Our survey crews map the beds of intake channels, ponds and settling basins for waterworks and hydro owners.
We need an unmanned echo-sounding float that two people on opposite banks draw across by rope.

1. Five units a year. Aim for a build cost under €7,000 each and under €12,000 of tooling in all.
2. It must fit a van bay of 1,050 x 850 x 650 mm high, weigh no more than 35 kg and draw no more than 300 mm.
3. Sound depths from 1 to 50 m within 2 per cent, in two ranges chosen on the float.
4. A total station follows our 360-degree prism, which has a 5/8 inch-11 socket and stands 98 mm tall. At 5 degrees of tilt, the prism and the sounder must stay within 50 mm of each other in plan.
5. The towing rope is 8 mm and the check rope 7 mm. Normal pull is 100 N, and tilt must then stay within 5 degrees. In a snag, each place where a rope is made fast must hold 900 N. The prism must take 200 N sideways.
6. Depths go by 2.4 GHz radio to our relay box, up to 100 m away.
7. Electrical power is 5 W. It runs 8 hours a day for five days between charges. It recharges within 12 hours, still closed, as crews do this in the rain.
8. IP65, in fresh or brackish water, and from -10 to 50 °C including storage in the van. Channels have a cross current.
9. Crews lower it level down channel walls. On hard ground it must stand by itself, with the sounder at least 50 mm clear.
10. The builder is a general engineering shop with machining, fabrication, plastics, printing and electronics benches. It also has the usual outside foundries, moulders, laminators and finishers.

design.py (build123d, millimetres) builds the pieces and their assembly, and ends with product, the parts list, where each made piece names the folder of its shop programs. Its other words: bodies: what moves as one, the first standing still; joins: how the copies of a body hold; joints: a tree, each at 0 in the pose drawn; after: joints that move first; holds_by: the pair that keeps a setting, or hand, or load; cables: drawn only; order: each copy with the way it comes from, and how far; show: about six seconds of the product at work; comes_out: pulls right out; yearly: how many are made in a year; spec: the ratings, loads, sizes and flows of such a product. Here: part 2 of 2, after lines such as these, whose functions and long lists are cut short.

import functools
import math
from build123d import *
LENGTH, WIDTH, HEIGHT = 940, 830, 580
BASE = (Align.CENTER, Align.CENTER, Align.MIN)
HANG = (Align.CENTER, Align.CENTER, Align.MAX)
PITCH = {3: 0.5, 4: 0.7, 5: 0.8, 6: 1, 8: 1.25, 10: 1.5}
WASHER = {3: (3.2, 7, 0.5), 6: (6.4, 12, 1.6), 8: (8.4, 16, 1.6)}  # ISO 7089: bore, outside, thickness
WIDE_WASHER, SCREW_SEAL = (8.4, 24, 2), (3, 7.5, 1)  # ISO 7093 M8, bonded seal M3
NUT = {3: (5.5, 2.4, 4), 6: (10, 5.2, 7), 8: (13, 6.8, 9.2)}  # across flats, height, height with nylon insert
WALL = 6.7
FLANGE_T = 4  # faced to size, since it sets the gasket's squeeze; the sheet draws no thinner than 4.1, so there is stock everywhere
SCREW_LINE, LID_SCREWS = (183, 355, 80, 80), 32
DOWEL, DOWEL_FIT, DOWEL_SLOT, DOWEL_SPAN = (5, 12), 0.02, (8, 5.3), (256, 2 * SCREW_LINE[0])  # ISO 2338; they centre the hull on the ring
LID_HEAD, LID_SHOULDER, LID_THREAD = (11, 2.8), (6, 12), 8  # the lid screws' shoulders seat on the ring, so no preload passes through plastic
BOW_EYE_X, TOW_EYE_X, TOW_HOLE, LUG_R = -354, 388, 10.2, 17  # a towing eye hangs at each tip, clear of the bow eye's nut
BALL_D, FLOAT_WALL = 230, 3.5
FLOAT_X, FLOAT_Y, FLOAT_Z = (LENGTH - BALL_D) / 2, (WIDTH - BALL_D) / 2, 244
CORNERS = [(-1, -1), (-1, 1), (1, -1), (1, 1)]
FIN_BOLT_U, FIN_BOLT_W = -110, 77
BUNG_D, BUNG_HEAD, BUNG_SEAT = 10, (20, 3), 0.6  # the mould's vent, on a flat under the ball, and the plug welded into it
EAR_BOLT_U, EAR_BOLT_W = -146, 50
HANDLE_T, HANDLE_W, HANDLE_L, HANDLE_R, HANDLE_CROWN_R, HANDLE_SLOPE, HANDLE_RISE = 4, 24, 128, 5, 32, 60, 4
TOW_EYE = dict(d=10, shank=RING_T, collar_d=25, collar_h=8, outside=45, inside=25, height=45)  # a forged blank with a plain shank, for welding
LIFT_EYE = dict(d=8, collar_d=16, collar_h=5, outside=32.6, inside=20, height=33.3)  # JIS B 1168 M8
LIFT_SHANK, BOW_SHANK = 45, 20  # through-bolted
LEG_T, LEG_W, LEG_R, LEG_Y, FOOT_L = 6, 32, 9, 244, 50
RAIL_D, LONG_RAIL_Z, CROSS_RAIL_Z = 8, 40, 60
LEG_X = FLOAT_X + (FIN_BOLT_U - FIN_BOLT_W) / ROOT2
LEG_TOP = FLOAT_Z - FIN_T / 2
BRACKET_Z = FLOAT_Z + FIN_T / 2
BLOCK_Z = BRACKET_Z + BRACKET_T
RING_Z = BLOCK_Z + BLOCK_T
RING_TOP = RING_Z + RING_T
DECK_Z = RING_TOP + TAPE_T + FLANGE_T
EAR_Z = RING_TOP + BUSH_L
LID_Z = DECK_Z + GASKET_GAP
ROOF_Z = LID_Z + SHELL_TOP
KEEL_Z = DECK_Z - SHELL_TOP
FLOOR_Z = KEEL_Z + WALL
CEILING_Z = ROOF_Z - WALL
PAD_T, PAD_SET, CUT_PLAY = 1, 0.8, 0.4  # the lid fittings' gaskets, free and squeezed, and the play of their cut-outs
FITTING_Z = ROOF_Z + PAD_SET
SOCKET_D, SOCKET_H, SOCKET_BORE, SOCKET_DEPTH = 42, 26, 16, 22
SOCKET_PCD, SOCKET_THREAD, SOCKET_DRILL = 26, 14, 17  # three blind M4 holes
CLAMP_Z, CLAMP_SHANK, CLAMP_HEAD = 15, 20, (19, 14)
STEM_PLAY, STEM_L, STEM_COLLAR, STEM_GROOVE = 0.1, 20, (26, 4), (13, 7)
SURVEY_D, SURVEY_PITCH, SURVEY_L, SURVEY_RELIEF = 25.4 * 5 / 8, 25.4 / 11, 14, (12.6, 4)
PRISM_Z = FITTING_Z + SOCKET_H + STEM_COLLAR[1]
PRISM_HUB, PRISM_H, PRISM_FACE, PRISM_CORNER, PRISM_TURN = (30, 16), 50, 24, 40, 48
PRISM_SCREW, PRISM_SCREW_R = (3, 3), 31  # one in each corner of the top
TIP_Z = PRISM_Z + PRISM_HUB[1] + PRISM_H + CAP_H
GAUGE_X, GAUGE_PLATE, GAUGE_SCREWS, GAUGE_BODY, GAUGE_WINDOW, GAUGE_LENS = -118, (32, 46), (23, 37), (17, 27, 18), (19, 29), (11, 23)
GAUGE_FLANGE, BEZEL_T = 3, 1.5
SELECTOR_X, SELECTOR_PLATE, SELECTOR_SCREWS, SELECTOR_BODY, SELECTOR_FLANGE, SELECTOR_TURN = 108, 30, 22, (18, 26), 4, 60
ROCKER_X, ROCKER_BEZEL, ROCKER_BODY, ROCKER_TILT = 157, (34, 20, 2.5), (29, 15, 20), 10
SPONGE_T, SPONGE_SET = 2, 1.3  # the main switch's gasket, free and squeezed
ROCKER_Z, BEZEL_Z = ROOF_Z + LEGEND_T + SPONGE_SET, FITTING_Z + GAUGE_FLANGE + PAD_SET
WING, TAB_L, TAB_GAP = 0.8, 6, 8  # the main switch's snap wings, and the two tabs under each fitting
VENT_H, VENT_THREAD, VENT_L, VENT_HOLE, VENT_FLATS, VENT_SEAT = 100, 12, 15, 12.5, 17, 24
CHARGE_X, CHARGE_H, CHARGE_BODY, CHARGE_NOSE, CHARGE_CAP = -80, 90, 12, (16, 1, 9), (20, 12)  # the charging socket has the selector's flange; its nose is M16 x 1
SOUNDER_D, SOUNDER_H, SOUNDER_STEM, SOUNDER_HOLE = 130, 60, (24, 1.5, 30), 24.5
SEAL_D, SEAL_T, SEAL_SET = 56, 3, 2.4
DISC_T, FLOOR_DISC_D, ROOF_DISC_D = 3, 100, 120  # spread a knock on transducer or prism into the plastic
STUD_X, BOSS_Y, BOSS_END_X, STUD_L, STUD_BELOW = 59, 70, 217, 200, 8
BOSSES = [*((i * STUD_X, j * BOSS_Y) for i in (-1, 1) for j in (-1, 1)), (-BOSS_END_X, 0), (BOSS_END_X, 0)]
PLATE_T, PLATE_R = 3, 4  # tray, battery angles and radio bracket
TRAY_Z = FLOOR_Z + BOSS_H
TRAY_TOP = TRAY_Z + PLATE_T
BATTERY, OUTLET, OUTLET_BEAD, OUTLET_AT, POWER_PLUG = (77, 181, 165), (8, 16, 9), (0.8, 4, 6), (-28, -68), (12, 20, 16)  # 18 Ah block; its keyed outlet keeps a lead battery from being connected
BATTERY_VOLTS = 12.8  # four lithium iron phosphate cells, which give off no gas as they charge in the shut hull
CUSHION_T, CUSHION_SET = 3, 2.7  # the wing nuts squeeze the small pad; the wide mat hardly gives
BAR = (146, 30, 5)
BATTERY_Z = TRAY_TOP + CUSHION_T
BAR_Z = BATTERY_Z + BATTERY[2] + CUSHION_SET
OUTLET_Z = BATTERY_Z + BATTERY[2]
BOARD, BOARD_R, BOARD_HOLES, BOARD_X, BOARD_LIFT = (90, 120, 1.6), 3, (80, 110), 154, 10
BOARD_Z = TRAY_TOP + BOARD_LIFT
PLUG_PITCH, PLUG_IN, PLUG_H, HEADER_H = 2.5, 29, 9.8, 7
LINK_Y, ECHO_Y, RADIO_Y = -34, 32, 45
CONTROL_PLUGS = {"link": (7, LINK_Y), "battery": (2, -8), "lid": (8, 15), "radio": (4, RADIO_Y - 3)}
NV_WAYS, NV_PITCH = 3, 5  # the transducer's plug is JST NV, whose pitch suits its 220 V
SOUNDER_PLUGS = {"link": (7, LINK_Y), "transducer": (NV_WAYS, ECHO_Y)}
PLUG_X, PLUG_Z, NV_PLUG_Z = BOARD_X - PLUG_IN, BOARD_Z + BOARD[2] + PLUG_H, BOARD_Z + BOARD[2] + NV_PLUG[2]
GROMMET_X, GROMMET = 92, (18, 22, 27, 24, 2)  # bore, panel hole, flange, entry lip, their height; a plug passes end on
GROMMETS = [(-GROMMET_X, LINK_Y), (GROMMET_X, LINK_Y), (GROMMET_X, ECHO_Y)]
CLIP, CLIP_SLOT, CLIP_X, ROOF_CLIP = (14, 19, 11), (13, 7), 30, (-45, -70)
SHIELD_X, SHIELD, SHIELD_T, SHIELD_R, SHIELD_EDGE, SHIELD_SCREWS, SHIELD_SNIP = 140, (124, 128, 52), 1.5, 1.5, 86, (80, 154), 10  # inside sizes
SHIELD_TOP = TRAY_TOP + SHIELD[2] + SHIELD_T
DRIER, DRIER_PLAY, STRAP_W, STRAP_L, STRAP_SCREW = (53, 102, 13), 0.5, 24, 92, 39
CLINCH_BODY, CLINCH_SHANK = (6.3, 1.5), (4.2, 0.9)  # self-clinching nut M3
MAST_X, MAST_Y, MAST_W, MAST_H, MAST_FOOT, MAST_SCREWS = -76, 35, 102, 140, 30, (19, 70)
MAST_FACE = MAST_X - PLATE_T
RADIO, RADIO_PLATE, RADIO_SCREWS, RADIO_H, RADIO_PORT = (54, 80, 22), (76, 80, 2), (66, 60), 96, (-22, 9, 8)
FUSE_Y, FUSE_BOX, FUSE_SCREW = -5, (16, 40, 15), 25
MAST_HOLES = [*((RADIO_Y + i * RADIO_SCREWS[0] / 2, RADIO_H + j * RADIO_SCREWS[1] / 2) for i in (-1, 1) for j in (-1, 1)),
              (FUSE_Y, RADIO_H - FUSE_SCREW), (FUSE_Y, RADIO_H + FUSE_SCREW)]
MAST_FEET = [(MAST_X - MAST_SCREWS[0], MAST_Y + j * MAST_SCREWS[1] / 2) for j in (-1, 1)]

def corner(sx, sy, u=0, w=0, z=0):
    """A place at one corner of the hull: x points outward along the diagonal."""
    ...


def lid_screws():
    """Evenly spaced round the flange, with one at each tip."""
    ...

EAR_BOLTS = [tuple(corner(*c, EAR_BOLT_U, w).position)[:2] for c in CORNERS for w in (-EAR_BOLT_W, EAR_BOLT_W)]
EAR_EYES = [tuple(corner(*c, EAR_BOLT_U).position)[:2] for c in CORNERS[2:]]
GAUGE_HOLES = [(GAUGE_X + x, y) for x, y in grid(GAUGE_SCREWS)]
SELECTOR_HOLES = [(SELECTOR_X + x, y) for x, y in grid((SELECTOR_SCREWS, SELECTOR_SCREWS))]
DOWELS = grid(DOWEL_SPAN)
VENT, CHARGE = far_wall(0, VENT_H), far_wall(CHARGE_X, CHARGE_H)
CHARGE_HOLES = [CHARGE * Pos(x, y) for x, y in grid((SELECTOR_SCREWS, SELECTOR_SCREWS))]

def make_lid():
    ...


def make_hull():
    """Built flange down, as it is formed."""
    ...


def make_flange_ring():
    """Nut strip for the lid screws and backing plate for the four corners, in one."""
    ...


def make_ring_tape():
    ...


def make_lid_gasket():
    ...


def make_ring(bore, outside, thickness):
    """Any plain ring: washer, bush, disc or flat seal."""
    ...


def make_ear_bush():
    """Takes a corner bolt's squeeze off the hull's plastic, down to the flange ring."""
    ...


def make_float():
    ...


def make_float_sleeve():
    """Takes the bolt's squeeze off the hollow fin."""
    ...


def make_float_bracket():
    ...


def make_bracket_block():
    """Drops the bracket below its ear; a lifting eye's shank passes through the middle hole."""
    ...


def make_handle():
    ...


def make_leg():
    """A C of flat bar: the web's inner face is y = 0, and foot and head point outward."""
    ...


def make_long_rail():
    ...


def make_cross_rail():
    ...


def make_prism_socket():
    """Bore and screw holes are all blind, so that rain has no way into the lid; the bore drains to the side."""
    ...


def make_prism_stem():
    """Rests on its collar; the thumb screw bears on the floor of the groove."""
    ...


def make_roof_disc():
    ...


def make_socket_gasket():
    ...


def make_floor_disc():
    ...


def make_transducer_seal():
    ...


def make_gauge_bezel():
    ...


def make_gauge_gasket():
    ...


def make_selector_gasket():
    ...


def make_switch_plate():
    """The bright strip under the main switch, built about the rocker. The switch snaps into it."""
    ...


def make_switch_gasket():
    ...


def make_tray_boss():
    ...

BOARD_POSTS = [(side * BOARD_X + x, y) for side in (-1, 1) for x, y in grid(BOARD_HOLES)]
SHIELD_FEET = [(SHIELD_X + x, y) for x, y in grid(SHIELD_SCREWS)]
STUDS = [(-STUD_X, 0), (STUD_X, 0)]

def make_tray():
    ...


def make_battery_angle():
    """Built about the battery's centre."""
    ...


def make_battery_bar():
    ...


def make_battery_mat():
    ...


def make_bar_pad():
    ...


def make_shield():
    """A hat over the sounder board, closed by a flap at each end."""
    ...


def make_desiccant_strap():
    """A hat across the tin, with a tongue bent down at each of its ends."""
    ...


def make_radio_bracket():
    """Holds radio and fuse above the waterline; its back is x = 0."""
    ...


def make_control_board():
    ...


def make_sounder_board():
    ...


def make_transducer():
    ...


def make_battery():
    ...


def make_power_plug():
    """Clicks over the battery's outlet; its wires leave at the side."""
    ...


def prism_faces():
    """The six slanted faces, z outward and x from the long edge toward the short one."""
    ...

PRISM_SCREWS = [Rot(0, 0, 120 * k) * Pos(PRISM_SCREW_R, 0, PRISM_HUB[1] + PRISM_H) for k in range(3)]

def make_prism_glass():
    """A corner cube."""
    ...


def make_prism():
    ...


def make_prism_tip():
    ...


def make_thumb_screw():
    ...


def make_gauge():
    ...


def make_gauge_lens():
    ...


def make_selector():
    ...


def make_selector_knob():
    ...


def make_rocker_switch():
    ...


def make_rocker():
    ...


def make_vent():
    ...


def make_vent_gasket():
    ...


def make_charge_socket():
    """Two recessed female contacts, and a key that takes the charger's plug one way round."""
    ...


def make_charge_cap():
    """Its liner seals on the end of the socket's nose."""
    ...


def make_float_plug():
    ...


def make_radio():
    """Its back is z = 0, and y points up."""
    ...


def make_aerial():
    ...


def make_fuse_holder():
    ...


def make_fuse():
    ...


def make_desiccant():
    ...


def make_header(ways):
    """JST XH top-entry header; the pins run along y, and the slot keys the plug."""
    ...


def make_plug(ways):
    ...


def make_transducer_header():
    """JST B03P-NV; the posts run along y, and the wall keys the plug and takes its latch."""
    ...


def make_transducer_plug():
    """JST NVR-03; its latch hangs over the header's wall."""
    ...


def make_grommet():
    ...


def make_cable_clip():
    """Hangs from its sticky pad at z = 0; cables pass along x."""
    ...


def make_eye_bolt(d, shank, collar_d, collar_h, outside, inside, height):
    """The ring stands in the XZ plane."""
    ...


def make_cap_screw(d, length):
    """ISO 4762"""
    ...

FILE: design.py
def make_button_screw(d, length):
    """ISO 7380"""
    head, high = {3: 5.7, 4: 7.6, 5: 9.5, 6: 10.5}[d], 0.55 * d
    with BuildPart() as screw:
        with BuildSketch(Plane.XZ):
            with BuildLine():
                rim = Polyline((0.38 * d, high), (0, high), (0, -length), (d / 2, -length), (d / 2, 0), (head / 2, 0), (head / 2, 0.15 * high))
                RadiusArc(rim @ 1, rim @ 0, -0.6 * head)
            make_face()
        revolve(axis=Axis.Z)
        with BuildSketch(Plane.XY.offset(high)):
            RegularPolygon(0.3 * d, 6, major_radius=False)
        extrude(amount=-0.6 * high, mode=Mode.SUBTRACT)
    return screw.part


def make_lid_screw():
    """A shoulder screw with a button head."""
    (head, high), (shoulder_d, shoulder_l) = LID_HEAD, LID_SHOULDER
    with BuildPart() as screw:
        with BuildSketch(Plane.XZ):
            with BuildLine():
                rim = Polyline((2, high), (0, high), (0, 0), (head / 2, 0), (head / 2, 0.5))
                RadiusArc(rim @ 1, rim @ 0, -0.6 * head)
            make_face()
        revolve(axis=Axis.Z)
        with BuildSketch(Plane.XY.offset(high)):
            RegularPolygon(3 / 2, 6, major_radius=False)
        extrude(amount=-2.2, mode=Mode.SUBTRACT)
        Cylinder(shoulder_d / 2, shoulder_l, align=HANG)
        Cylinder(5 / 2, shoulder_l + LID_THREAD, align=HANG)  # M5
    return screw.part


def make_dowel():
    with BuildPart() as dowel:
        Cylinder(DOWEL[0] / 2, DOWEL[1], align=BASE)
        chamfer(dowel.edges().filter_by(GeomType.CIRCLE), 0.5)
    return dowel.part


def make_clinch_nut():
    with BuildPart() as nut:
        Cylinder(CLINCH_BODY[0] / 2, CLINCH_BODY[1], align=BASE)
        Cylinder(CLINCH_SHANK[0] / 2, CLINCH_SHANK[1], align=HANG)
        Hole(3 / 2)
    return nut.part


def make_nut(d, flats, height, collar=0):
    with BuildPart() as nut:
        with BuildSketch():
            RegularPolygon(flats / 2, 6, major_radius=False)
        extrude(amount=height)
        if collar:
            Cylinder(0.45 * flats, collar, align=BASE)
        Hole(d / 2)
    return nut.part


def make_wing_nut():
    """DIN 315 M6"""
    with BuildPart() as nut:
        Cone(6, 4.8, 7.8, align=BASE)
        with BuildSketch(Plane.XZ):
            Polygon((4, 2.8), (15, 13.8), (10.2, 15.6), (4, 7.8), (-4, 7.8), (-10.2, 15.6), (-15, 13.8), (-4, 2.8), align=None)
        extrude(amount=1.2, both=True)
        Hole(6 / 2)
    return nut.part


def make_stud():
    with BuildPart() as stud:
        Cylinder(6 / 2, STUD_L, align=HANG)
    return stud.part


def make_board_spacer():
    with BuildPart() as spacer:
        with BuildSketch():
            RegularPolygon(5.5 / 2, 6, major_radius=False)
        extrude(amount=BOARD_LIFT)
        Cylinder(3 / 2, 6, align=HANG)
        with Locations((0, 0, BOARD_LIFT)):
            Hole(3 / 2, 7)
    return spacer.part


def level(spots, z, down=False):
    """Places at one height; down turns the piece over."""
    return [Location((*tuple(spot)[:2], z), (180 * down, 0, 0)) for spot in spots]


def on_mast(y, z, off=0):
    """A place on the radio bracket's face, with y up and z away from it."""
    return Plane((MAST_FACE - off, y, TRAY_TOP + z), x_dir=(0, -1, 0), z_dir=(-1, 0, 0)).location


def plug_at(side, plug):
    return Location((side * PLUG_X, plug[1], BOARD_Z + BOARD[2]))


M8_WASHER_T, M6_WASHER_T, M3_WASHER_T = WASHER[8][2], WASHER[6][2], WASHER[3][2]
LEG_BOLTS = [corner(sx, sy, FIN_BOLT_U, sx * sy * FIN_BOLT_W).position for sx, sy in CORNERS]
END_BOLTS = [corner(sx, sy, FIN_BOLT_U, -sx * sy * FIN_BOLT_W).position for sx, sy in CORNERS]
EAR_NUTS = level(EAR_BOLTS + EAR_EYES, BRACKET_Z, down=True) + level([(BOW_EYE_X, 0)], RING_Z, down=True)
LID = Location((0, 0, LID_Z))
FITTINGS = level(GAUGE_HOLES, BEZEL_Z + BEZEL_T) + level(SELECTOR_HOLES, FITTING_Z + SELECTOR_FLANGE) + [LID * at * Pos(0, 0, PAD_SET + SELECTOR_FLANGE) for at in CHARGE_HOLES]
FITTING_NUTS = level(GAUGE_HOLES + SELECTOR_HOLES, CEILING_Z, down=True) + [LID * at * Location((0, 0, -WALL), (180, 0, 0)) for at in CHARGE_HOLES]
CHARGE_SEAT = LID * CHARGE * Pos(0, 0, PAD_SET)
CAP_SEAT = CHARGE_SEAT * Pos(0, 0, SELECTOR_FLANGE + 1)
PRISM = Location((0, 0, PRISM_Z), (0, 0, PRISM_TURN))
STRAP_FEET = [(SHIELD_X - STRAP_SCREW, 0), (SHIELD_X + STRAP_SCREW, 0)]
TOW_Z = RING_Z - TOW_EYE["height"] + TOW_EYE["outside"] / 2

if __name__ == "__main__":
    ball, sleeve, bracket, block, handle = make_float(), make_float_sleeve(), make_float_bracket(), make_bracket_block(), make_handle()
    leg, long_rail, cross_rail, dowel, boss, angle = make_leg(), make_long_rail(), make_cross_rail(), make_dowel(), make_tray_boss(), make_battery_angle()
    tow_eye, lift_eye, glass, grommet, clip = make_eye_bolt(**TOW_EYE), make_eye_bolt(shank=LIFT_SHANK, **LIFT_EYE), make_prism_glass(), make_grommet(), make_cable_clip()
    lid_screw, ear_screw, fin_screw, prism_screw = make_lid_screw(), make_cap_screw(8, 50), make_cap_screw(8, 45), make_button_screw(*PRISM_SCREW)
    tray_screw = make_button_screw(6, 16)
    screw_seal, gauge_gasket, bung = make_ring(*SCREW_SEAL), make_gauge_gasket(), make_float_plug()
    board_screw, fitting_screw, clinch_nut = make_button_screw(3, 6), make_button_screw(3, 25), make_clinch_nut()
    washer8, washer6, washer3, wide_washer = make_ring(*WASHER[8]), make_ring(*WASHER[6]), make_ring(*WASHER[3]), make_ring(*WIDE_WASHER)
    nut8, nut6, nut3, wing_nut, stud, board_spacer = make_nut(8, *NUT[8]), make_nut(6, *NUT[6][:2]), make_nut(3, *NUT[3]), make_wing_nut(), make_stud(), make_board_spacer()
    bush, socket_screw, link_header, link_plug = make_ear_bush(), make_button_screw(4, 20), make_header(SOUNDER_PLUGS["link"][0]), make_plug(SOUNDER_PLUGS["link"][0])

    assembly = Compound(children=[
        Location((0, 0, DECK_Z), (180, 0, 0)) * make_hull(),  # Hull-1
        Location((0, 0, RING_Z)) * make_flange_ring(),  # Flange ring-1
        *[at * tow_eye for at in level([(TOW_EYE_X, 0), (-TOW_EYE_X, 0)], RING_Z, down=True)],  # Towing eye
        *[at * dowel for at in level(DOWELS, RING_Z)],  # Ring dowel
        Location((0, 0, RING_TOP)) * make_ring_tape(),  # Ring tape-1
        Location((0, 0, DECK_Z)) * make_lid_gasket(),  # Lid gasket-1
        LID * make_lid(),  # Lid-1
        *[at * lid_screw for at in level(lid_screws(), LID_Z + FLANGE_T)],  # Lid screw

        *[at * bush for at in level(EAR_BOLTS + EAR_EYES, RING_TOP)],  # Ear bush
        *[corner(*c, EAR_BOLT_U, z=BLOCK_Z) * block for c in CORNERS],  # Bracket block
        *[corner(*c, z=BRACKET_Z) * bracket for c in CORNERS],  # Float bracket
        *[corner(*c, EAR_BOLT_U, z=EAR_Z) * handle for c in CORNERS[:2]],  # Handle
        *[at * washer8 for at in level(EAR_BOLTS[:4], EAR_Z + HANDLE_T) + level(EAR_BOLTS[4:], EAR_Z)],  # Ear washer
        *[at * ear_screw for at in level(EAR_BOLTS[:4], EAR_Z + HANDLE_T + M8_WASHER_T)],  # Handle screw
        *[at * ear_screw for at in level(EAR_BOLTS[4:], EAR_Z + M8_WASHER_T)],  # Ear screw
        *[corner(*c, EAR_BOLT_U, z=EAR_Z) * lift_eye for c in CORNERS[2:]],  # Lifting eye
        Location((BOW_EYE_X, 0, RING_TOP)) * make_eye_bolt(shank=BOW_SHANK, **LIFT_EYE),  # Bow eye-1
        *[at * washer8 for at in EAR_NUTS],  # Ear nut washer
        *[at * Pos(0, 0, M8_WASHER_T) * nut8 for at in EAR_NUTS],  # Ear nut

        *[corner(*c, z=FLOAT_Z) * ball for c in CORNERS],  # Float
        *[corner(*c, z=FLOAT_Z - BALL_D / 2 + BUNG_SEAT) * bung for c in CORNERS],  # Float plug
        *[at * sleeve for at in level(LEG_BOLTS + END_BOLTS, LEG_TOP)],  # Float sleeve
        *[Location((sx * LEG_X, sy * LEG_Y, 0), (0, 0, 90 - 90 * sy)) * leg for sx, sy in CORNERS],  # Leg
        *[Location((0, sy * (LEG_Y - RAIL_D / 2), LONG_RAIL_Z)) * long_rail for sy in (-1, 1)],  # Long rail
        *[Location((sx * LEG_X, 0, CROSS_RAIL_Z), (0, 0, 90)) * cross_rail for sx in (-1, 1)],  # Cross rail
        *[at * wide_washer for at in level(LEG_BOLTS + END_BOLTS, BLOCK_Z)],  # Fin washer
        *[at * ear_screw for at in level(LEG_BOLTS, BLOCK_Z + WIDE_WASHER[2])],  # Leg screw
        *[at * fin_screw for at in level(END_BOLTS, BLOCK_Z + WIDE_WASHER[2])],  # Fin screw
        *[at * washer8 for at in level(LEG_BOLTS, LEG_TOP - LEG_T, down=True)],  # Leg washer
        *[at * wide_washer for at in level(END_BOLTS, LEG_TOP, down=True)],  # Wide washer
        *[at * nut8 for at in level(LEG_BOLTS, LEG_TOP - LEG_T - M8_WASHER_T, down=True) + level(END_BOLTS, LEG_TOP - WIDE_WASHER[2], down=True)],  # Fin nut

        Location((0, 0, KEEL_Z - SEAL_SET)) * make_transducer(),  # Transducer-1
        Location((0, 0, KEEL_Z - SEAL_SET)) * make_transducer_seal(),  # Transducer seal-1
        Location((0, 0, FLOOR_Z)) * make_floor_disc(),  # Floor disc-1
        Location((0, 0, FLOOR_Z + DISC_T)) * make_nut(SOUNDER_STEM[0], 36, 12),  # Transducer nut-1

        *[at * boss for at in level(BOSSES, FLOOR_Z)],  # Tray boss
        Location((0, 0, TRAY_Z)) * make_tray(),  # Tray-1
        *[Location((0, 0, TRAY_TOP), (0, 0, turn)) * angle for turn in (180, 0)],  # Battery angle
        *[at * tray_screw for at in level(BOSSES[:4], TRAY_TOP + PLATE_T) + level(BOSSES[4:], TRAY_TOP)],  # Tray screw
        *[at * stud for at in level(STUDS, TRAY_Z - STUD_BELOW + STUD_L)],  # Battery stud
        *[at * nut6 for at in level(STUDS, TRAY_TOP + PLATE_T) + level(STUDS, TRAY_Z, down=True)],  # Stud nut
        Location((0, 0, TRAY_TOP)) * make_battery_mat(),  # Battery mat-1
        Location((0, 0, BATTERY_Z)) * make_battery(),  # Battery-1
        Location((0, 0, BAR_Z - CUSHION_T)) * make_bar_pad(),  # Bar pad-1
        Location((0, 0, BAR_Z)) * make_battery_bar(),  # Battery bar-1
        *[at * washer6 for at in level(STUDS, BAR_Z + BAR[2])],  # Bar washer
        *[at * Rot(0, 0, 90) * wing_nut for at in level(STUDS, BAR_Z + BAR[2] + M6_WASHER_T)],  # Wing nut
        Location((*OUTLET_AT, OUTLET_Z)) * make_power_plug(),  # Power plug-1
        *[at * grommet for at in level(GROMMETS, TRAY_Z)],  # Grommet
        *[at * clip for at in level([(-CLIP_X, LINK_Y), (CLIP_X, LINK_Y)], TRAY_Z) + level([ROOF_CLIP], CEILING_Z)],  # Cable clip

        *[at * board_spacer for at in level(BOARD_POSTS, TRAY_TOP)],  # Board spacer
        Location((-BOARD_X, 0, BOARD_Z)) * make_control_board(),  # Control board-1
        Location((BOARD_X, 0, BOARD_Z)) * make_sounder_board(),  # Sounder board-1
        *[at * board_screw for at in level(BOARD_POSTS, BOARD_Z + BOARD[2])],  # Board screw
        *[at * link_header for at in (plug_at(-1, CONTROL_PLUGS["link"]), plug_at(1, SOUNDER_PLUGS["link"]))],  # Link header
        *[at * link_plug for at in (plug_at(-1, CONTROL_PLUGS["link"]), plug_at(1, SOUNDER_PLUGS["link"]))],  # Link plug
        plug_at(-1, CONTROL_PLUGS["battery"]) * make_header(CONTROL_PLUGS["battery"][0]),  # Battery header-1
        plug_at(-1, CONTROL_PLUGS["battery"]) * make_plug(CONTROL_PLUGS["battery"][0]),  # Battery plug-1
        plug_at(-1, CONTROL_PLUGS["lid"]) * make_header(CONTROL_PLUGS["lid"][0]),  # Lid header-1
        plug_at(-1, CONTROL_PLUGS["lid"]) * make_plug(CONTROL_PLUGS["lid"][0]),  # Lid plug-1
        plug_at(-1, CONTROL_PLUGS["radio"]) * make_header(CONTROL_PLUGS["radio"][0]),  # Radio header-1
        plug_at(-1, CONTROL_PLUGS["radio"]) * make_plug(CONTROL_PLUGS["radio"][0]),  # Radio plug-1
        plug_at(1, SOUNDER_PLUGS["transducer"]) * make_transducer_header(),  # Transducer header-1
        plug_at(1, SOUNDER_PLUGS["transducer"]) * make_transducer_plug(),  # Transducer plug-1
        Location((SHIELD_X, 0, TRAY_TOP)) * make_shield(),  # Shield-1
        *[at * board_screw for at in level(SHIELD_FEET, TRAY_TOP + SHIELD_T)],  # Shield screw
        Location((SHIELD_X, 0, SHIELD_TOP)) * make_desiccant(),  # Desiccant-1
        Location((SHIELD_X, 0, SHIELD_TOP)) * make_desiccant_strap(),  # Desiccant strap-1
        *[at * board_screw for at in level(STRAP_FEET, SHIELD_TOP + SHIELD_T)],  # Strap screw
        *[at * clinch_nut for at in level(STRAP_FEET, SHIELD_TOP - SHIELD_T, down=True)],  # Strap nut

        Location((MAST_X, MAST_Y, TRAY_TOP)) * make_radio_bracket(),  # Radio bracket-1
        *[at * board_screw for at in level(MAST_FEET, TRAY_TOP + PLATE_T)],  # Bracket screw
        on_mast(RADIO_Y, RADIO_H) * make_radio(),  # Radio-1
        Location((MAST_FACE - RADIO[2] / 2, RADIO_Y, TRAY_TOP + RADIO_H + RADIO[1] / 2)) * make_aerial(),  # Aerial-1
        on_mast(FUSE_Y, RADIO_H) * make_fuse_holder(),  # Fuse holder-1
        on_mast(FUSE_Y, RADIO_H, FUSE_BOX[2]) * make_fuse(),  # Fuse-1
        *[on_mast(y, z, RADIO_PLATE[2]) * board_screw for y, z in MAST_HOLES],  # Radio screw

        *[Location((GAUGE_X, 0, z)) * gauge_gasket for z in (ROOF_Z, FITTING_Z + GAUGE_FLANGE)],  # Gauge gasket
        Location((GAUGE_X, 0, FITTING_Z)) * make_gauge(),  # Gauge-1
        Location((GAUGE_X, 0, FITTING_Z + GAUGE_FLANGE - 1)) * make_gauge_lens(),  # Gauge lamp-1
        Location((GAUGE_X, 0, BEZEL_Z)) * make_gauge_bezel(),  # Gauge bezel-1
        Location((SELECTOR_X, 0, ROOF_Z)) * make_selector_gasket(),  # Selector gasket-1
        Location((SELECTOR_X, 0, FITTING_Z)) * make_selector(),  # Selector-1
        Location((SELECTOR_X, 0, FITTING_Z + SELECTOR_FLANGE + 0.2), (0, 0, -SELECTOR_TURN / 2)) * make_selector_knob(),  # Selector knob-1
        *[at * screw_seal for at in FITTINGS],  # Screw seal
        *[at * Pos(0, 0, SCREW_SEAL[2]) * fitting_screw for at in FITTINGS],  # Fitting screw
        *[at * washer3 for at in FITTING_NUTS],  # Fitting washer
        *[at * Pos(0, 0, M3_WASHER_T) * nut3 for at in FITTING_NUTS],  # Fitting nut
        Location((ROCKER_X, 0, ROOF_Z)) * make_switch_plate(),  # Switch plate-1
        Location((ROCKER_X, 0, ROCKER_Z - (SPONGE_T + SPONGE_SET) / 2)) * make_switch_gasket(),  # Switch gasket-1
        Location((ROCKER_X, 0, ROCKER_Z)) * make_rocker_switch(),  # Main switch-1
        Location((ROCKER_X, 0, ROCKER_Z), (0, ROCKER_TILT, 0)) * make_rocker(),  # Rocker-1
        LID * VENT * Location((0, 0, (PAD_SET - PAD_T) / 2)) * make_vent_gasket(),  # Vent gasket-1
        LID * VENT * Location((0, 0, PAD_SET)) * make_vent(),  # Vent-1
        LID * VENT * Location((0, 0, -WALL), (180, 0, 0)) * make_nut(VENT_THREAD, 18, 6),  # Vent nut-1
        LID * CHARGE * Location((0, 0, (PAD_SET - PAD_T) / 2)) * make_selector_gasket(),  # Charge gasket-1
        CHARGE_SEAT * make_charge_socket(),  # Charge socket-1
        CAP_SEAT * make_charge_cap(),  # Charge cap-1

        Location((0, 0, ROOF_Z)) * make_socket_gasket(),  # Socket gasket-1
        Location((0, 0, FITTING_Z)) * make_prism_socket(),  # Prism socket-1
        Location((0, 0, CEILING_Z - DISC_T)) * make_roof_disc(),  # Roof disc-1
        *[at * socket_screw for at in level([p.position for p in PolarLocations(SOCKET_PCD / 2, 3)], CEILING_Z - DISC_T, down=True)],  # Socket screw
        Location((-STEM_GROOVE[0] / 2 - CLAMP_SHANK, 0, FITTING_Z + CLAMP_Z), (0, -90, 0)) * make_thumb_screw(),  # Thumb screw-1
        Location((0, 0, FITTING_Z + SOCKET_H)) * make_prism_stem(),  # Prism stem-1
        PRISM * make_prism(),  # Prism-1
        *[PRISM * at * glass for at in prism_faces()],  # Prism glass
        *[PRISM * at * prism_screw for at in PRISM_SCREWS],  # Prism screw
        Location((0, 0, TIP_Z)) * make_prism_tip(),  # Prism tip-1
    ])


BLUE, YELLOW, STEEL = "#3f9cf8", "#f0c330", "stainless steel 316"
UP, DOWN, LEFT, RIGHT = [0, 0, 1], [0, 0, -1], [-1, 0, 0], [1, 0, 0]


def made(name, material, finish=None, **more):
    return {name: {"folder": name.lower().replace(" ", "_"), "material": material, "finish": finish or material, **more}}


def standard(size, *names):
    return {name: {"bought": size, "material": STEEL, "finish": "stainless steel"} for name in names}


def unit(name, bought, material, finish, grams, *threads):
    return {name: {"bought": bought, "material": material, "finish": finish, "grams": grams, **({"threads": list(threads)} if threads else {})}}


def thread(male, d, start, end, pitch=None, at=(0, 0)):
    return {"male": male, "d": d, "pitch": pitch or PITCH[d], "from": [*at, start], "to": [*at, end]}


def connector(name, ways, series="XH", rating="3 A"):
    bought = f"JST {series} {ways}-way connector, header and plug, {rating}"
    return {**unit(f"{name} header", bought, "PA6", "white plastic", 1), **unit(f"{name} plug", bought, "PA6", "white plastic", 1)}


def copies(name, first, last=None):
    """Copies first to last."""
    return [f"{name}-{k}" for k in range(first if last else 1, (last or first) + 1)]


def put(names, way=None, travel=30):
    return {"put": [names] if isinstance(names, str) else names, **({"from": list(way), "travel": travel} if way else {})}


def group(name, *steps):
    return {"group": name, "steps": list(steps)}


def cable(d, finish, *points):
    """Each point is a place, or a place and the direction there."""
    return {"d": d, "finish": finish, "through": [["hull", *(list(map(list, p)) if len(p) == 2 else [list(p)])] for p in points]}


def pin(side, plug, number=None):
    """Where a wire leaves its plug."""
    ways, y = plug
    return (side * PLUG_X, y + (0 if number is None else ((ways + 1) / 2 - number) * PLUG_PITCH), PLUG_Z)


def service_loop(number, lane, side):
    """From the lid plug, a loop long enough to raise the lid and unplug it; side: the way it drifts in y."""
    return [(pin(-1, CONTROL_PLUGS["lid"], number), UP), ((-PLUG_X - 8, CONTROL_PLUGS["lid"][1] + lane, 250), (-1, 0, 2)), ((-205, lane, 340), UP), ((-178, lane + 12 * side, 385), RIGHT),
            ((-155, lane + 22 * side, 345), DOWN), ((-135, lane + 32 * side, 318), RIGHT), ((-112, lane + 40 * side, 355), UP)]


def lid_wire(number, finish, x, tab, depth):
    """Through the service loop to one tab of a fitting in the roof."""
    lane = (3.5 - number) * 1.8
    y, z, clip_z = tab * TAB_GAP / 2, depth - TAB_L, CEILING_Z - CLIP[2] / 2
    roof = [((ROOF_CLIP[0] - 14, ROOF_CLIP[1] + lane, clip_z), RIGHT), ((ROOF_CLIP[0] + 14, ROOF_CLIP[1] + lane, clip_z), RIGHT),
            ((40, ROOF_CLIP[1] + 20 + lane, 425), (2, 1, -1)), ((x - 22, y - 6, z - 22), RIGHT)]
    return cable(1.6, finish, *service_loop(number, lane, -1), *(roof if x > 0 else []), ((x, y, z), UP))


def charge_wire(number, finish, tab):
    """Through the service loop to one tab of the charging socket."""
    end = CHARGE_SEAT * Pos(0, tab * TAB_GAP / 2, -CHARGE_BODY - TAB_L)
    return cable(1.8, finish, *service_loop(number, 9 + tab, 1), (tuple((end * Pos(-6, 0, -30)).position), (1, 2, 0)), (tuple(end.position), OUTWARD))


def riser(side, y, top=PLUG_Z):
    """Up through a grommet and over into the top of a plug."""
    x = side * GROMMET_X
    return [((x, y, TRAY_Z - 4), UP), ((x, y, top), UP), ((side * (GROMMET_X + PLUG_X) / 2, y, top + (PLUG_X - GROMMET_X) / 2), (side, 0, 0)), ((side * PLUG_X, y, top), DOWN)]


def backward(points):
    return [(place, [-v for v in way]) for place, way in points[::-1]]


def under_tray(side):
    """The link cable from a clip to its grommet."""
    return [((side * (CLIP_X + 9), LINK_Y, TRAY_Z - CLIP[2] / 2), (side, 0, 0)), ((side * (GROMMET_X - 18), LINK_Y, TRAY_Z - 22), (side, 0, 0))]


def coil(centre, radius, heading, turns, length, start=0):
    """The turns of a knot about a rope that runs at that heading."""
    frame = Location(centre, (0, 0, heading))
    count = round(6 * turns)
    return [tuple((frame * Pos(length * (k / count - 0.5), radius * math.cos(a := math.radians(start + 60 * k)), radius * math.sin(a))).position) for k in range(count + 1)]


def hitched(side):
    """A rope from the bank, through the towing eye at one tip and hitched round itself."""
    at = lambda x, y, z: (side * x, side * y, z)
    bar, knot = TOW_EYE_X + (TOW_EYE["outside"] + TOW_EYE["inside"]) / 4, at(490, 14, 266)
    return [at(1030, 98, 520), at(802, 62, 420), at(600, 30, 315), knot, (at(bar, 13, TOW_Z), (-side, 0, 0)), (at(bar - 13, 0, TOW_Z), (0, -side, 0)),
            (at(bar, -13, TOW_Z), (side, 0, 0)), *coil(knot, 12, 90 - 90 * side, 1, 20, 180), at(525, -6, 270), at(545, -16, 272)]


def power_wire(side):
    """Where a wire leaves the battery's plug."""
    return (OUTLET_AT[0] - POWER_PLUG[0] / 2, OUTLET_AT[1] + 5 * side, OUTLET_Z + 12), LEFT


FUSE_X, FUSE_Z = MAST_FACE - FUSE_BOX[2] + 4, TRAY_TOP + RADIO_H
ROPE, GREY_ROPE = "#c09a78 rope", "#8b9088 rope"
PRISM_UNIT, GAUGE_UNIT = "360 degree survey prism, six corner cubes, 5/8-11 socket", "LED battery gauge 12 V 0.2 W, set for four LiFePO4 cells, sealed front"
BATTERY_UNIT = f"LiFePO4 battery {BATTERY_VOLTS} V 18 Ah with built-in protection (BMS) and thermistor: balances its cells, cuts off on over-voltage, under-voltage, over-current, heat and frost; takes charge up to 60 C, heating pad fed by the charger, keyed outlet and no screw poles"
SELECTOR_UNIT, ROCKER_UNIT = "rotary switch, two places with detent, IP67, 30 V 2 A", "sealed rocker switch, snap-in, IP66, 12 V 10 A"
FUSE_UNIT = "blade fuse holder with ATO fuse 3 A"
CHARGE_UNIT = "keyed 2-pole charging socket with flange and tethered screw cap, IP68, 30 V 5 A"
WIDE_UNIT = "wide washer ISO 7093 M8, A4"
OUTWARD = tuple(Plane(VENT).z_dir)
INWARD = tuple(-v for v in OUTWARD)
FROM_INSIDE = [[30 * v for v in INWARD], [0, -30, -140]]
PRISM_PARTS = ["Prism-1", "Prism tip-1", *copies("Prism glass", 6), *copies("Prism screw", 3)]

product = {
    "name": "Towed echo-sounding survey float",
    "yearly": 5,
    "pieces": {
        **made("Hull", "ASA", f"{BLUE} plastic"),
        **made("Lid", "ASA", f"{BLUE} plastic"),
        **made("Flange ring", STEEL, f"{BLUE} paint"),
        **made("Ring tape", "foam", "grey rubber"),  # double-sided acrylic foam tape
        **made("Lid gasket", "foam", "black rubber"),  # closed-cell EPDM sponge with an adhesive back
        **made("Ear bush", STEEL),
        **made("Bracket block", STEEL, f"{BLUE} paint"),
        **made("Float bracket", STEEL, f"{BLUE} paint"),
        **made("Handle", STEEL),
        **made("Float", "HDPE", f"{YELLOW} plastic"),
        **made("Float sleeve", STEEL),
        **made("Leg", STEEL),
        **made("Long rail", STEEL),
        **made("Cross rail", STEEL),
        **made("Transducer seal", "rubber EPDM", "black rubber"),
        **made("Floor disc", STEEL),
        **made("Tray boss", "aluminium 6061-T6"),
        **made("Tray", "aluminium 5052-H32"),
        **made("Battery angle", "aluminium 5052-H32"),
        **made("Battery mat", "rubber EPDM", "black rubber"),
        **made("Bar pad", "rubber EPDM", "black rubber"),
        **made("Battery bar", STEEL),
        **made("Control board", "FR4", "green plastic"),
        **made("Sounder board", "FR4", "green plastic"),
        **made("Shield", "aluminium 5052-H32"),
        **made("Desiccant strap", "aluminium 5052-H32"),
        **made("Radio bracket", "aluminium 5052-H32"),
        **made("Gauge gasket", "rubber EPDM", "black rubber"),
        **made("Gauge bezel", STEEL),
        **made("Selector gasket", "rubber EPDM", "black rubber"),
        **made("Charge gasket", "rubber EPDM", "black rubber", folder="selector_gasket"),
        **made("Switch plate", STEEL),
        **made("Switch gasket", "foam", "black rubber"),  # closed-cell EPDM sponge
        **made("Prism socket", "aluminium 6061-T6", "black anodised"),
        **made("Socket gasket", "rubber EPDM", "black rubber"),
        **made("Vent gasket", "rubber EPDM", "black rubber"),
        **made("Roof disc", STEEL),
        **made("Prism stem", STEEL),

        **unit("Transducer", "echo sounder transducer 200 kHz, 6 degree beam, through-hull stem M24 x 1.5", "rubber", "black plastic", 1500,  # piezoceramic potted in polyurethane, on a stainless stem
               thread(True, SOUNDER_STEM[0], 0, SOUNDER_STEM[2], SOUNDER_STEM[1])),
        **unit("Battery", BATTERY_UNIT, "ABS", "dark grey plastic", 2300),
        **unit("Power plug", "keyed 2-pole plug for the battery's outlet, latching, 10 A", "PA6", "black plastic", 5),
        **unit("Radio", "radio modem 2.4 GHz, 12 V 1.5 W (9 to 16 V), 5 V logic serial port", "aluminium 6063-T6", "grey paint", 160,
               {"male": True, "d": 6.35, "pitch": 0.706, "from": [0, RADIO[1] / 2, RADIO[2] / 2], "to": [0, RADIO[1] / 2 + 7, RADIO[2] / 2]}),
        **unit("Aerial", "whip aerial 2.4 GHz, SMA", "ABS", "black plastic", 10, thread(False, 6.35, 0, 7.5, 0.706)),
        **unit("Prism", PRISM_UNIT, "ABS", "#2b2b31 plastic", 250, thread(False, SURVEY_D, 0, SURVEY_L + 1.5, SURVEY_PITCH)),
        **unit("Prism glass", PRISM_UNIT, "glass", "#9a9c9e glass", 11),
        **unit("Prism tip", PRISM_UNIT, STEEL, "chrome", 11),
        **unit("Prism screw", PRISM_UNIT, STEEL, "stainless steel", 0.4),
        **unit("Charge socket", CHARGE_UNIT, "PA6", "black plastic", 16, thread(True, CHARGE_NOSE[0], SELECTOR_FLANGE + CHARGE_NOSE[2], SELECTOR_FLANGE, CHARGE_NOSE[1])),
        **unit("Charge cap", CHARGE_UNIT, "PA6", "black plastic", 3, thread(False, CHARGE_NOSE[0], 0, CHARGE_NOSE[2] - 1, CHARGE_NOSE[1])),
        **unit("Float plug", f"spin-weld plug for a {BUNG_D} mm vent hole", "HDPE", f"{YELLOW} plastic", 1),
        **unit("Lid screw", f"shoulder screw with button head, shoulder {LID_SHOULDER[0]} x {LID_SHOULDER[1]}, M5 x {LID_THREAD}, A4", STEEL, "stainless steel", 5,
               thread(True, 5, -LID_SHOULDER[1], -LID_SHOULDER[1] - LID_THREAD)),  # fitted with anti-seize paste, 1.5 N m
        **unit("Gauge", GAUGE_UNIT, "ABS", "black plastic", 15),
        **unit("Gauge lamp", GAUGE_UNIT, "PC", "#e0808c plastic", 1),
        **unit("Selector", SELECTOR_UNIT, "PA6", "black plastic", 30),
        **unit("Selector knob", SELECTOR_UNIT, "PA6", "black plastic", 6),
        **unit("Main switch", ROCKER_UNIT, "PA6", "black plastic", 14),
        **unit("Rocker", ROCKER_UNIT, "PA6", "black plastic", 3),
        **unit("Fuse holder", FUSE_UNIT, "PA6", "black plastic", 12),
        **unit("Fuse", FUSE_UNIT, "PA6", "violet plastic", 2),
        **unit("Vent", f"flanged membrane vent plug M12 x 1.5, thread {VENT_L} long, IP68", "PA6", "black plastic", 3, thread(True, VENT_THREAD, 0, -VENT_L, 1.5)),
        **unit("Desiccant", "silica gel canister 40 g", "aluminium 3003-H14", "aluminium", 60),
        **unit("Thumb screw", f"knurled thumb screw M6 x {CLAMP_SHANK}, stainless with a black head", STEEL, "black plastic", 9, thread(True, 6, 0, -CLAMP_SHANK)),
        **unit("Towing eye", "forged weld-on eye, 25 opening, plain 10 shank, 316", STEEL, "stainless steel", 100),
        **unit("Lifting eye", f"long-shank eye bolt M8 x {LIFT_SHANK}, A4", STEEL, "stainless steel", 42, thread(True, 8, 0, -LIFT_SHANK)),
        **unit("Bow eye", f"long-shank eye bolt M8 x {BOW_SHANK}, A4", STEEL, "stainless steel", 32, thread(True, 8, 0, -BOW_SHANK)),
        **unit("Screw seal", "bonded seal washer M3, EPDM lip in a stainless ring", "rubber EPDM", "stainless steel", 0.2),
        **unit("Board spacer", f"hexagon spacer M3 x {BOARD_LIFT}, male and female", "brass C360", "nickel", 2, thread(True, 3, 0, -6), thread(False, 3, BOARD_LIFT, BOARD_LIFT - 7)),
        **unit("Wide washer", WIDE_UNIT, STEEL, "stainless steel", 6),
        **unit("Fin washer", WIDE_UNIT, STEEL, "stainless steel", 6),
        **unit("Grommet", f"grommet, {GROMMET[0]} bore, for a {GROMMET[1]} hole in {PLATE_T} mm sheet", "rubber EPDM", "black rubber", 1),
        **unit("Cable clip", "self-adhesive cable clip", "PA6", "white plastic", 2),
        **connector("Link", SOUNDER_PLUGS["link"][0]),
        **connector("Transducer", NV_WAYS, "NV", f"B03P-NV and NVR-03, {NV_PITCH} mm pitch, 250 V 10 A"),
        **connector("Battery", CONTROL_PLUGS["battery"][0]),
        **connector("Lid", CONTROL_PLUGS["lid"][0]),
        **connector("Radio", CONTROL_PLUGS["radio"][0]),
        **standard(f"ISO2338 {DOWEL[0]}x{DOWEL[1]}", "Ring dowel"),
        **standard("CLINCH M3", "Strap nut"),
        **standard("ISO7380 M6x16", "Tray screw"),
        **standard("ISO7380 M4x20", "Socket screw"),
        **standard("ISO7380 M3x6", "Board screw", "Radio screw", "Shield screw", "Bracket screw", "Strap screw"),
        **standard("ISO7380 M3x25", "Fitting screw"),
        **standard("ISO4762 M8x50", "Handle screw", "Ear screw", "Leg screw"),
        **standard("ISO4762 M8x45", "Fin screw"),
        **standard("ISO7089 M8", "Ear washer", "Ear nut washer", "Leg washer"),
        **standard("ISO7089 M6", "Bar washer"),
        **standard("ISO7089 M3", "Fitting washer"),
        **standard("ISO7040 M8", "Ear nut", "Fin nut"),
        **standard("ISO10511 M3", "Fitting nut"),
        **standard("ISO4032 M6", "Stud nut"),
        **standard("DIN315 M6", "Wing nut"),
        **standard(f"ROD M6x{STUD_L}", "Battery stud"),
        **standard("ISO4035 M24x1.5", "Transducer nut"),
        **standard("ISO4035 M12x1.5", "Vent nut"),
    },
    "bodies": {
        "hull": ["Hull-1"],
        "prism": ["Prism stem-1", *PRISM_PARTS],
        "charge cap": ["Charge cap-1"],
        "thumb screw": ["Thumb screw-1"],
        "selector knob": ["Selector knob-1"],
        "rocker": ["Rocker-1"],
    },
    "joins": [
        ["Ring tape-1", "Flange ring-1", "glue"], ["Ring tape-1", "Hull-1", "glue"], ["Lid gasket-1", "Hull-1", "glue"],  # their own adhesive
        *[[dowel, "Flange ring-1", "press"] for dowel in copies("Ring dowel", len(DOWELS))],
        *[[nut, "Shield-1", "press"] for nut in copies("Strap nut", 2)],
        *[[f"Float plug-{k}", f"Float-{k}", "weld"] for k in range(1, 5)],  # spin-welded
        *[[boss, "Hull-1", "glue"] for boss in copies("Tray boss", len(BOSSES))],  # methacrylate; screwed to the tray first, and bonded as one
        *[[f"Leg-{k + 1}", f"{rail}-{(side + 3) // 2}", "weld"] for k, c in enumerate(CORNERS) for rail, side in zip(("Cross rail", "Long rail"), c)],  # TIG
        *[[eye, "Flange ring-1", "weld"] for eye in copies("Towing eye", 2)],  # TIG, all round the collar with a 3.5 fillet
        ["Roof disc-1", "Lid-1", "glue"], ["Switch plate-1", "Lid-1", "glue"],  # polyurethane, which also seals
        ["Transducer nut-1", "Transducer-1", "glue"],  # thread sealant, which also locks the nut
        ["Power plug-1", "Battery-1", "snap"],
        ["Battery mat-1", "Tray-1", "glue"], ["Bar pad-1", "Battery bar-1", "glue"],
        ["Cable clip-1", "Tray-1", "glue"], ["Cable clip-2", "Tray-1", "glue"], ["Cable clip-3", "Lid-1", "glue"],
        ["Main switch-1", "Switch plate-1", "snap"],
        *[[f"{name} header-1", "Control board-1", "solder"] for name in ("Link", "Battery", "Lid", "Radio")],
        ["Link header-2", "Sounder board-1", "solder"], ["Transducer header-1", "Sounder board-1", "solder"],
    ],
    "joints": [
        {"name": "clamp", "type": "screw", "on": "hull", "moves": "thumb screw", "at": [-SOCKET_D / 2, 0, FITTING_Z + CLAMP_Z], "axis": LEFT, "pitch": PITCH[6],
         "range": [0, 16 * 360], "comes_out": True},
        {"name": "prism swivel", "type": "hinge", "on": "hull", "moves": "prism", "at": [0, 0, FITTING_Z + CLAMP_Z], "axis": UP, "after": {"clamp": 360},
         "holds_by": ["Thumb screw-1", "Prism stem-1"]},  # two turns of the clamp also let it lift out
        {"name": "charging cap", "type": "screw", "on": "hull", "moves": "charge cap", "at": list(CAP_SEAT.position), "axis": list(OUTWARD), "pitch": CHARGE_NOSE[1],
         "range": [0, CHARGE_NOSE[2] * 360], "comes_out": True},
        {"name": "depth range", "type": "hinge", "on": "hull", "moves": "selector knob", "at": [SELECTOR_X, 0, FITTING_Z], "axis": UP, "range": [0, SELECTOR_TURN],
         "holds_by": ["Selector-1", "Selector knob-1"]},
        {"name": "power", "type": "hinge", "on": "hull", "moves": "rocker", "at": [ROCKER_X, 0, ROCKER_Z], "axis": [0, 1, 0], "range": [-2 * ROCKER_TILT, 0],
         "holds_by": ["Main switch-1", "Rocker-1"]},
    ],
    # Rails:  battery 12.8 V 18 Ah -> 3 A fuse -> battery plug -> lid plug 1 -> main switch -> lid plug 2 -> reverse diode -> +12 V, 0.4 A at most.
    #         +12 V -> regulator on the control board -> +5 V, 0.02 A; the sounder board has its own, 0.04 A.  The main switch cuts both; there is no motor to stop.
    # Charging:    14.4 V, 2 A from a LiFePO4 charger ashore -> charging socket -> lid plug 7 and 8 -> battery plug -> 3 A fuse -> the battery's protection -> its cells,
    #              with the lid on and the main switch off.  The protection stops the charge when any cell passes 3.75 V, and outside 0 to 60 C, whatever the
    #              charger does.  In frost the charger feeds the battery's heating pad.  The cells are sealed and do not gas; the vent only evens out the air pressure.
    # Radio:       +12 V, ground and the controller's serial lines, by the radio cable.
    # Sounder:     +12 V, two grounds, burst, gain, and the echo's edge and height, by the link cable under the tray.
    # Transducer:  the sounder board's transformer, 150 V peak at 200 kHz and clamped at 220 V, by its screened lead.  One post of that board grounds tray and shield.
    # Selector:    a controller input and ground, by lid plug 3 and 4.  Gauge: the switched battery, ahead of the diode, by lid plug 5 and 6.
    "cables": [
        cable(1.8, "red plastic", power_wire(1), ((FUSE_X, -40, OUTLET_Z - 3), (-1, 2, -1)), ((FUSE_X, FUSE_Y, FUSE_Z + FUSE_BOX[1] / 2), DOWN)),
        cable(1.8, "red plastic", ((FUSE_X, FUSE_Y, FUSE_Z - FUSE_BOX[1] / 2), DOWN), ((-108, FUSE_Y, 228), (-2, 0, -1)), (pin(-1, CONTROL_PLUGS["battery"], 1), DOWN)),
        cable(1.8, "black plastic", power_wire(-1), ((-95, -45, 325), (-1, 0, -2)), ((-120, -20, 250), DOWN), (pin(-1, CONTROL_PLUGS["battery"], 2), DOWN)),
        lid_wire(1, "red plastic", ROCKER_X, 1, ROCKER_Z - ROCKER_BODY[2]),
        lid_wire(2, "orange plastic", ROCKER_X, -1, ROCKER_Z - ROCKER_BODY[2]),
        lid_wire(3, "yellow plastic", SELECTOR_X, 1, FITTING_Z - SELECTOR_BODY[1]),
        lid_wire(4, "black plastic", SELECTOR_X, -1, FITTING_Z - SELECTOR_BODY[1]),
        lid_wire(5, "red plastic", GAUGE_X, 1, FITTING_Z - GAUGE_BODY[2]),
        lid_wire(6, "black plastic", GAUGE_X, -1, FITTING_Z - GAUGE_BODY[2]),
        charge_wire(7, "red plastic", 1),
        charge_wire(8, "black plastic", -1),
        cable(4, "grey plastic", ((MAST_FACE - RADIO[2] - RADIO_PORT[2], RADIO_Y, FUSE_Z + RADIO_PORT[0]), LEFT), ((-PLUG_X, RADIO_Y, FUSE_Z + RADIO_PORT[0] - 16), DOWN),
              (pin(-1, CONTROL_PLUGS["radio"]), DOWN)),
        cable(5, "grey plastic", *backward(under_tray(-1) + riser(-1, LINK_Y)), *under_tray(1), *riser(1, LINK_Y)),
        cable(5, "black rubber", ((0, 0, KEEL_Z - SEAL_SET + SOUNDER_STEM[2]), UP), ((17, 6, TRAY_Z - 11), (3, 1, 0)), ((GROMMET_X - 18, ECHO_Y - 3, TRAY_Z - 22), (5, 1, 0)),
              *riser(1, ECHO_Y, NV_PLUG_Z)),
        # The charging cap's tether, from the socket's flange to a swivel on the cap's crown.
        cable(1.5, "black rubber", *[(tuple((CAP_SEAT * Pos(0, y, z)).position), way) for y, z, way in
                                     ((SELECTOR_PLATE / 2, -3, DOWN), (SELECTOR_PLATE / 2 + 14, 7, OUTWARD), (0, CHARGE_CAP[1] + 0.8, UP))]),
        # The towing rope and the check rope.
        cable(8, ROPE, *hitched(1)),
        cable(7, GREY_ROPE, *hitched(-1)),
    ],
    "order": [
        put("Hull-1"),
        group("ring", put("Flange ring-1"), put(copies("Towing eye", 2), DOWN), put(copies("Ring dowel", len(DOWELS)), UP), put("Ring tape-1", UP)),
        put("@ring", DOWN, 180),
        put("Transducer seal-1", DOWN), put("Transducer-1", DOWN, 40), put("Floor disc-1", UP, 170), put("Transducer nut-1", UP, 170),
        put(copies("Ear bush", 10), UP), put(copies("Bracket block", 4), DOWN, 160), put(copies("Float bracket", 4), DOWN, 160), put(copies("Handle", 2), UP),
        put(copies("Ear washer", 8), UP), put([*copies("Handle screw", 4), *copies("Ear screw", 4), *copies("Lifting eye", 2), "Bow eye-1"], UP, 70),
        put(copies("Ear nut washer", len(EAR_NUTS)), DOWN, 160), put(copies("Ear nut", len(EAR_NUTS)), DOWN, 160),
        *[step for k in range(1, 5) for step in (group(f"float {k}", put(f"Float-{k}"), put(f"Float plug-{k}", DOWN), put([f"Float sleeve-{k}", f"Float sleeve-{k + 4}"], DOWN, 130)),
                                                put(f"@float {k}", DOWN, 260))],
        group("frame", put("Long rail-1"), put(["Leg-1", "Leg-3"], [0, -1, 0]), put(copies("Cross rail", 2), [0, 1, 0]), put(["Leg-2", "Leg-4"], [0, 1, 0]), put("Long rail-2", DOWN, 70)),
        put("@frame", DOWN, 250),
        put(copies("Fin washer", 8), UP, 120), put([*copies("Leg screw", 4), *copies("Fin screw", 4)], UP, 160),
        {"put": ["Leg washer-1", "Leg washer-3"], "path": [[0, 0, -30], [0, -60, -100]]}, {"put": ["Leg washer-2", "Leg washer-4"], "path": [[0, 0, -30], [0, 60, -100]]},
        put(copies("Wide washer", 4), DOWN, 240),
        *[{"put": [f"Fin nut-{k}", f"Fin nut-{k + 2}"], "path": [[0, 0, -110], [0, 70 * side, -120]]} for k, side in ((1, -1), (2, 1))],
        put(copies("Fin nut", 5, 8), DOWN, 240),
        group("control board", put("Control board-1"), put([f"{name} header-1" for name in ("Link", "Battery", "Lid", "Radio")], UP)),
        group("sounder board", put("Sounder board-1"), put(["Link header-2", "Transducer header-1"], UP)),
        group("tray", put("Tray-1"), put(copies("Grommet", 3), UP), put(copies("Cable clip", 2), DOWN), put("Battery mat-1", UP), put(copies("Battery angle", 2), UP),
              put(copies("Battery stud", 2), UP), put(copies("Stud nut", 2), UP, 200), put(copies("Stud nut", 3, 4), DOWN),
              put(copies("Tray boss", len(BOSSES)), DOWN), put(copies("Tray screw", len(BOSSES)), UP, 200),
              put(copies("Board spacer", 8), UP), put("@control board", UP, 200), put("@sounder board", UP, 200), put(copies("Board screw", 8), UP),
              put(copies("Link plug", 2), UP), put("Radio bracket-1", UP, 200), put(copies("Bracket screw", 2), UP, 200),
              put(["Radio-1", "Fuse holder-1"], LEFT, 160), put(copies("Radio screw", 6), LEFT, 160), put("Aerial-1", UP, 60), put("Radio plug-1", UP, 150)),
        put("@tray", UP, 250),
        put("Transducer plug-1", UP, 120),
        group("shield", put("Shield-1"), put(copies("Strap nut", 2), DOWN, 60)),
        put("@shield", UP, 200), put(copies("Shield screw", 4), UP, 200),
        put("Desiccant-1", UP, 150), put("Desiccant strap-1", UP, 150), put(copies("Strap screw", 2), UP, 150),
        put("Battery-1", UP, 250),
        group("battery bar", put("Battery bar-1"), put("Bar pad-1", DOWN)),
        put("@battery bar", UP, 90), put(copies("Bar washer", 2), UP, 80), put(copies("Wing nut", 2), UP, 80),
        put("Power plug-1", UP, 80),
        put(["Battery plug-1", "Lid plug-1"], UP, 230),
        {"put": ["Fuse-1"], "path": [[-20, 0, 0], [-20, 0, 180]]},
        group("switch", put("Switch plate-1"), put("Switch gasket-1", UP), put(["Main switch-1", "Rocker-1"], UP, 50)),
        group("lid", put("Lid-1"), put(["Gauge gasket-1", "Selector gasket-1", "Socket gasket-1"], UP),
              put(["Gauge-1", "Gauge lamp-1"], UP, 40), put("Gauge gasket-2", UP), put("Gauge bezel-1", UP), put(["Selector-1", "Selector knob-1"], UP, 50),
              put(copies("Screw seal", 8), UP), put(copies("Fitting screw", 8), UP, 40), put(copies("Fitting washer", 8), DOWN, 170), put(copies("Fitting nut", 8), DOWN, 170),
              put("@switch", UP, 50), put("Prism socket-1", UP, 50), put("Roof disc-1", DOWN, 170), put(copies("Socket screw", 3), DOWN, 170),
              put("Vent gasket-1", OUTWARD, 70), put("Vent-1", OUTWARD, 70), {"put": ["Vent nut-1"], "path": FROM_INSIDE}, put("Cable clip-3", DOWN, 170),
              put("Charge gasket-1", OUTWARD, 70), put(["Charge socket-1", "Charge cap-1"], OUTWARD, 70), put(copies("Screw seal", 9, 12), OUTWARD, 70), put(copies("Fitting screw", 9, 12), OUTWARD, 70),
              {"put": copies("Fitting washer", 9, 12), "path": FROM_INSIDE}, {"put": copies("Fitting nut", 9, 12), "path": FROM_INSIDE}),
        put("Lid gasket-1", UP, 150),
        put("@lid", UP, 170), put(copies("Lid screw", LID_SCREWS), UP, 200),
        group("prism", put(PRISM_PARTS), put("Prism stem-1", DOWN)),
        put("@prism", UP, 40), put("Thumb screw-1", LEFT, 40),
    ],
    "show": [
        {"move": {"power": -2 * ROCKER_TILT, "clamp": 360}, "seconds": 0.8},
        {"move": {"prism swivel": 360}, "seconds": 1.8},
        {"move": {"clamp": 0}, "seconds": 0.6},
        {"move": {"power": 0}, "seconds": 0.4},
        {"light": True, "seconds": 0.8},
        {"move": {"depth range": SELECTOR_TURN}, "seconds": 0.8},
        {"move": {"depth range": 0}, "seconds": 0.8},
    ],
    "spec": {
        "size": [LENGTH, WIDTH, HEIGHT], "grams": 30000, "volts": BATTERY_VOLTS, "watts": 5, "ip": 65, "run_hours": 8,
        "loads": [{"on": "Towing eye-1", "newtons": 900, "way": RIGHT}, {"on": "Towing eye-2", "newtons": 900, "way": LEFT},
                  {"on": "Prism-1", "newtons": 200, "way": [0, 1, 0]}],
    },
}
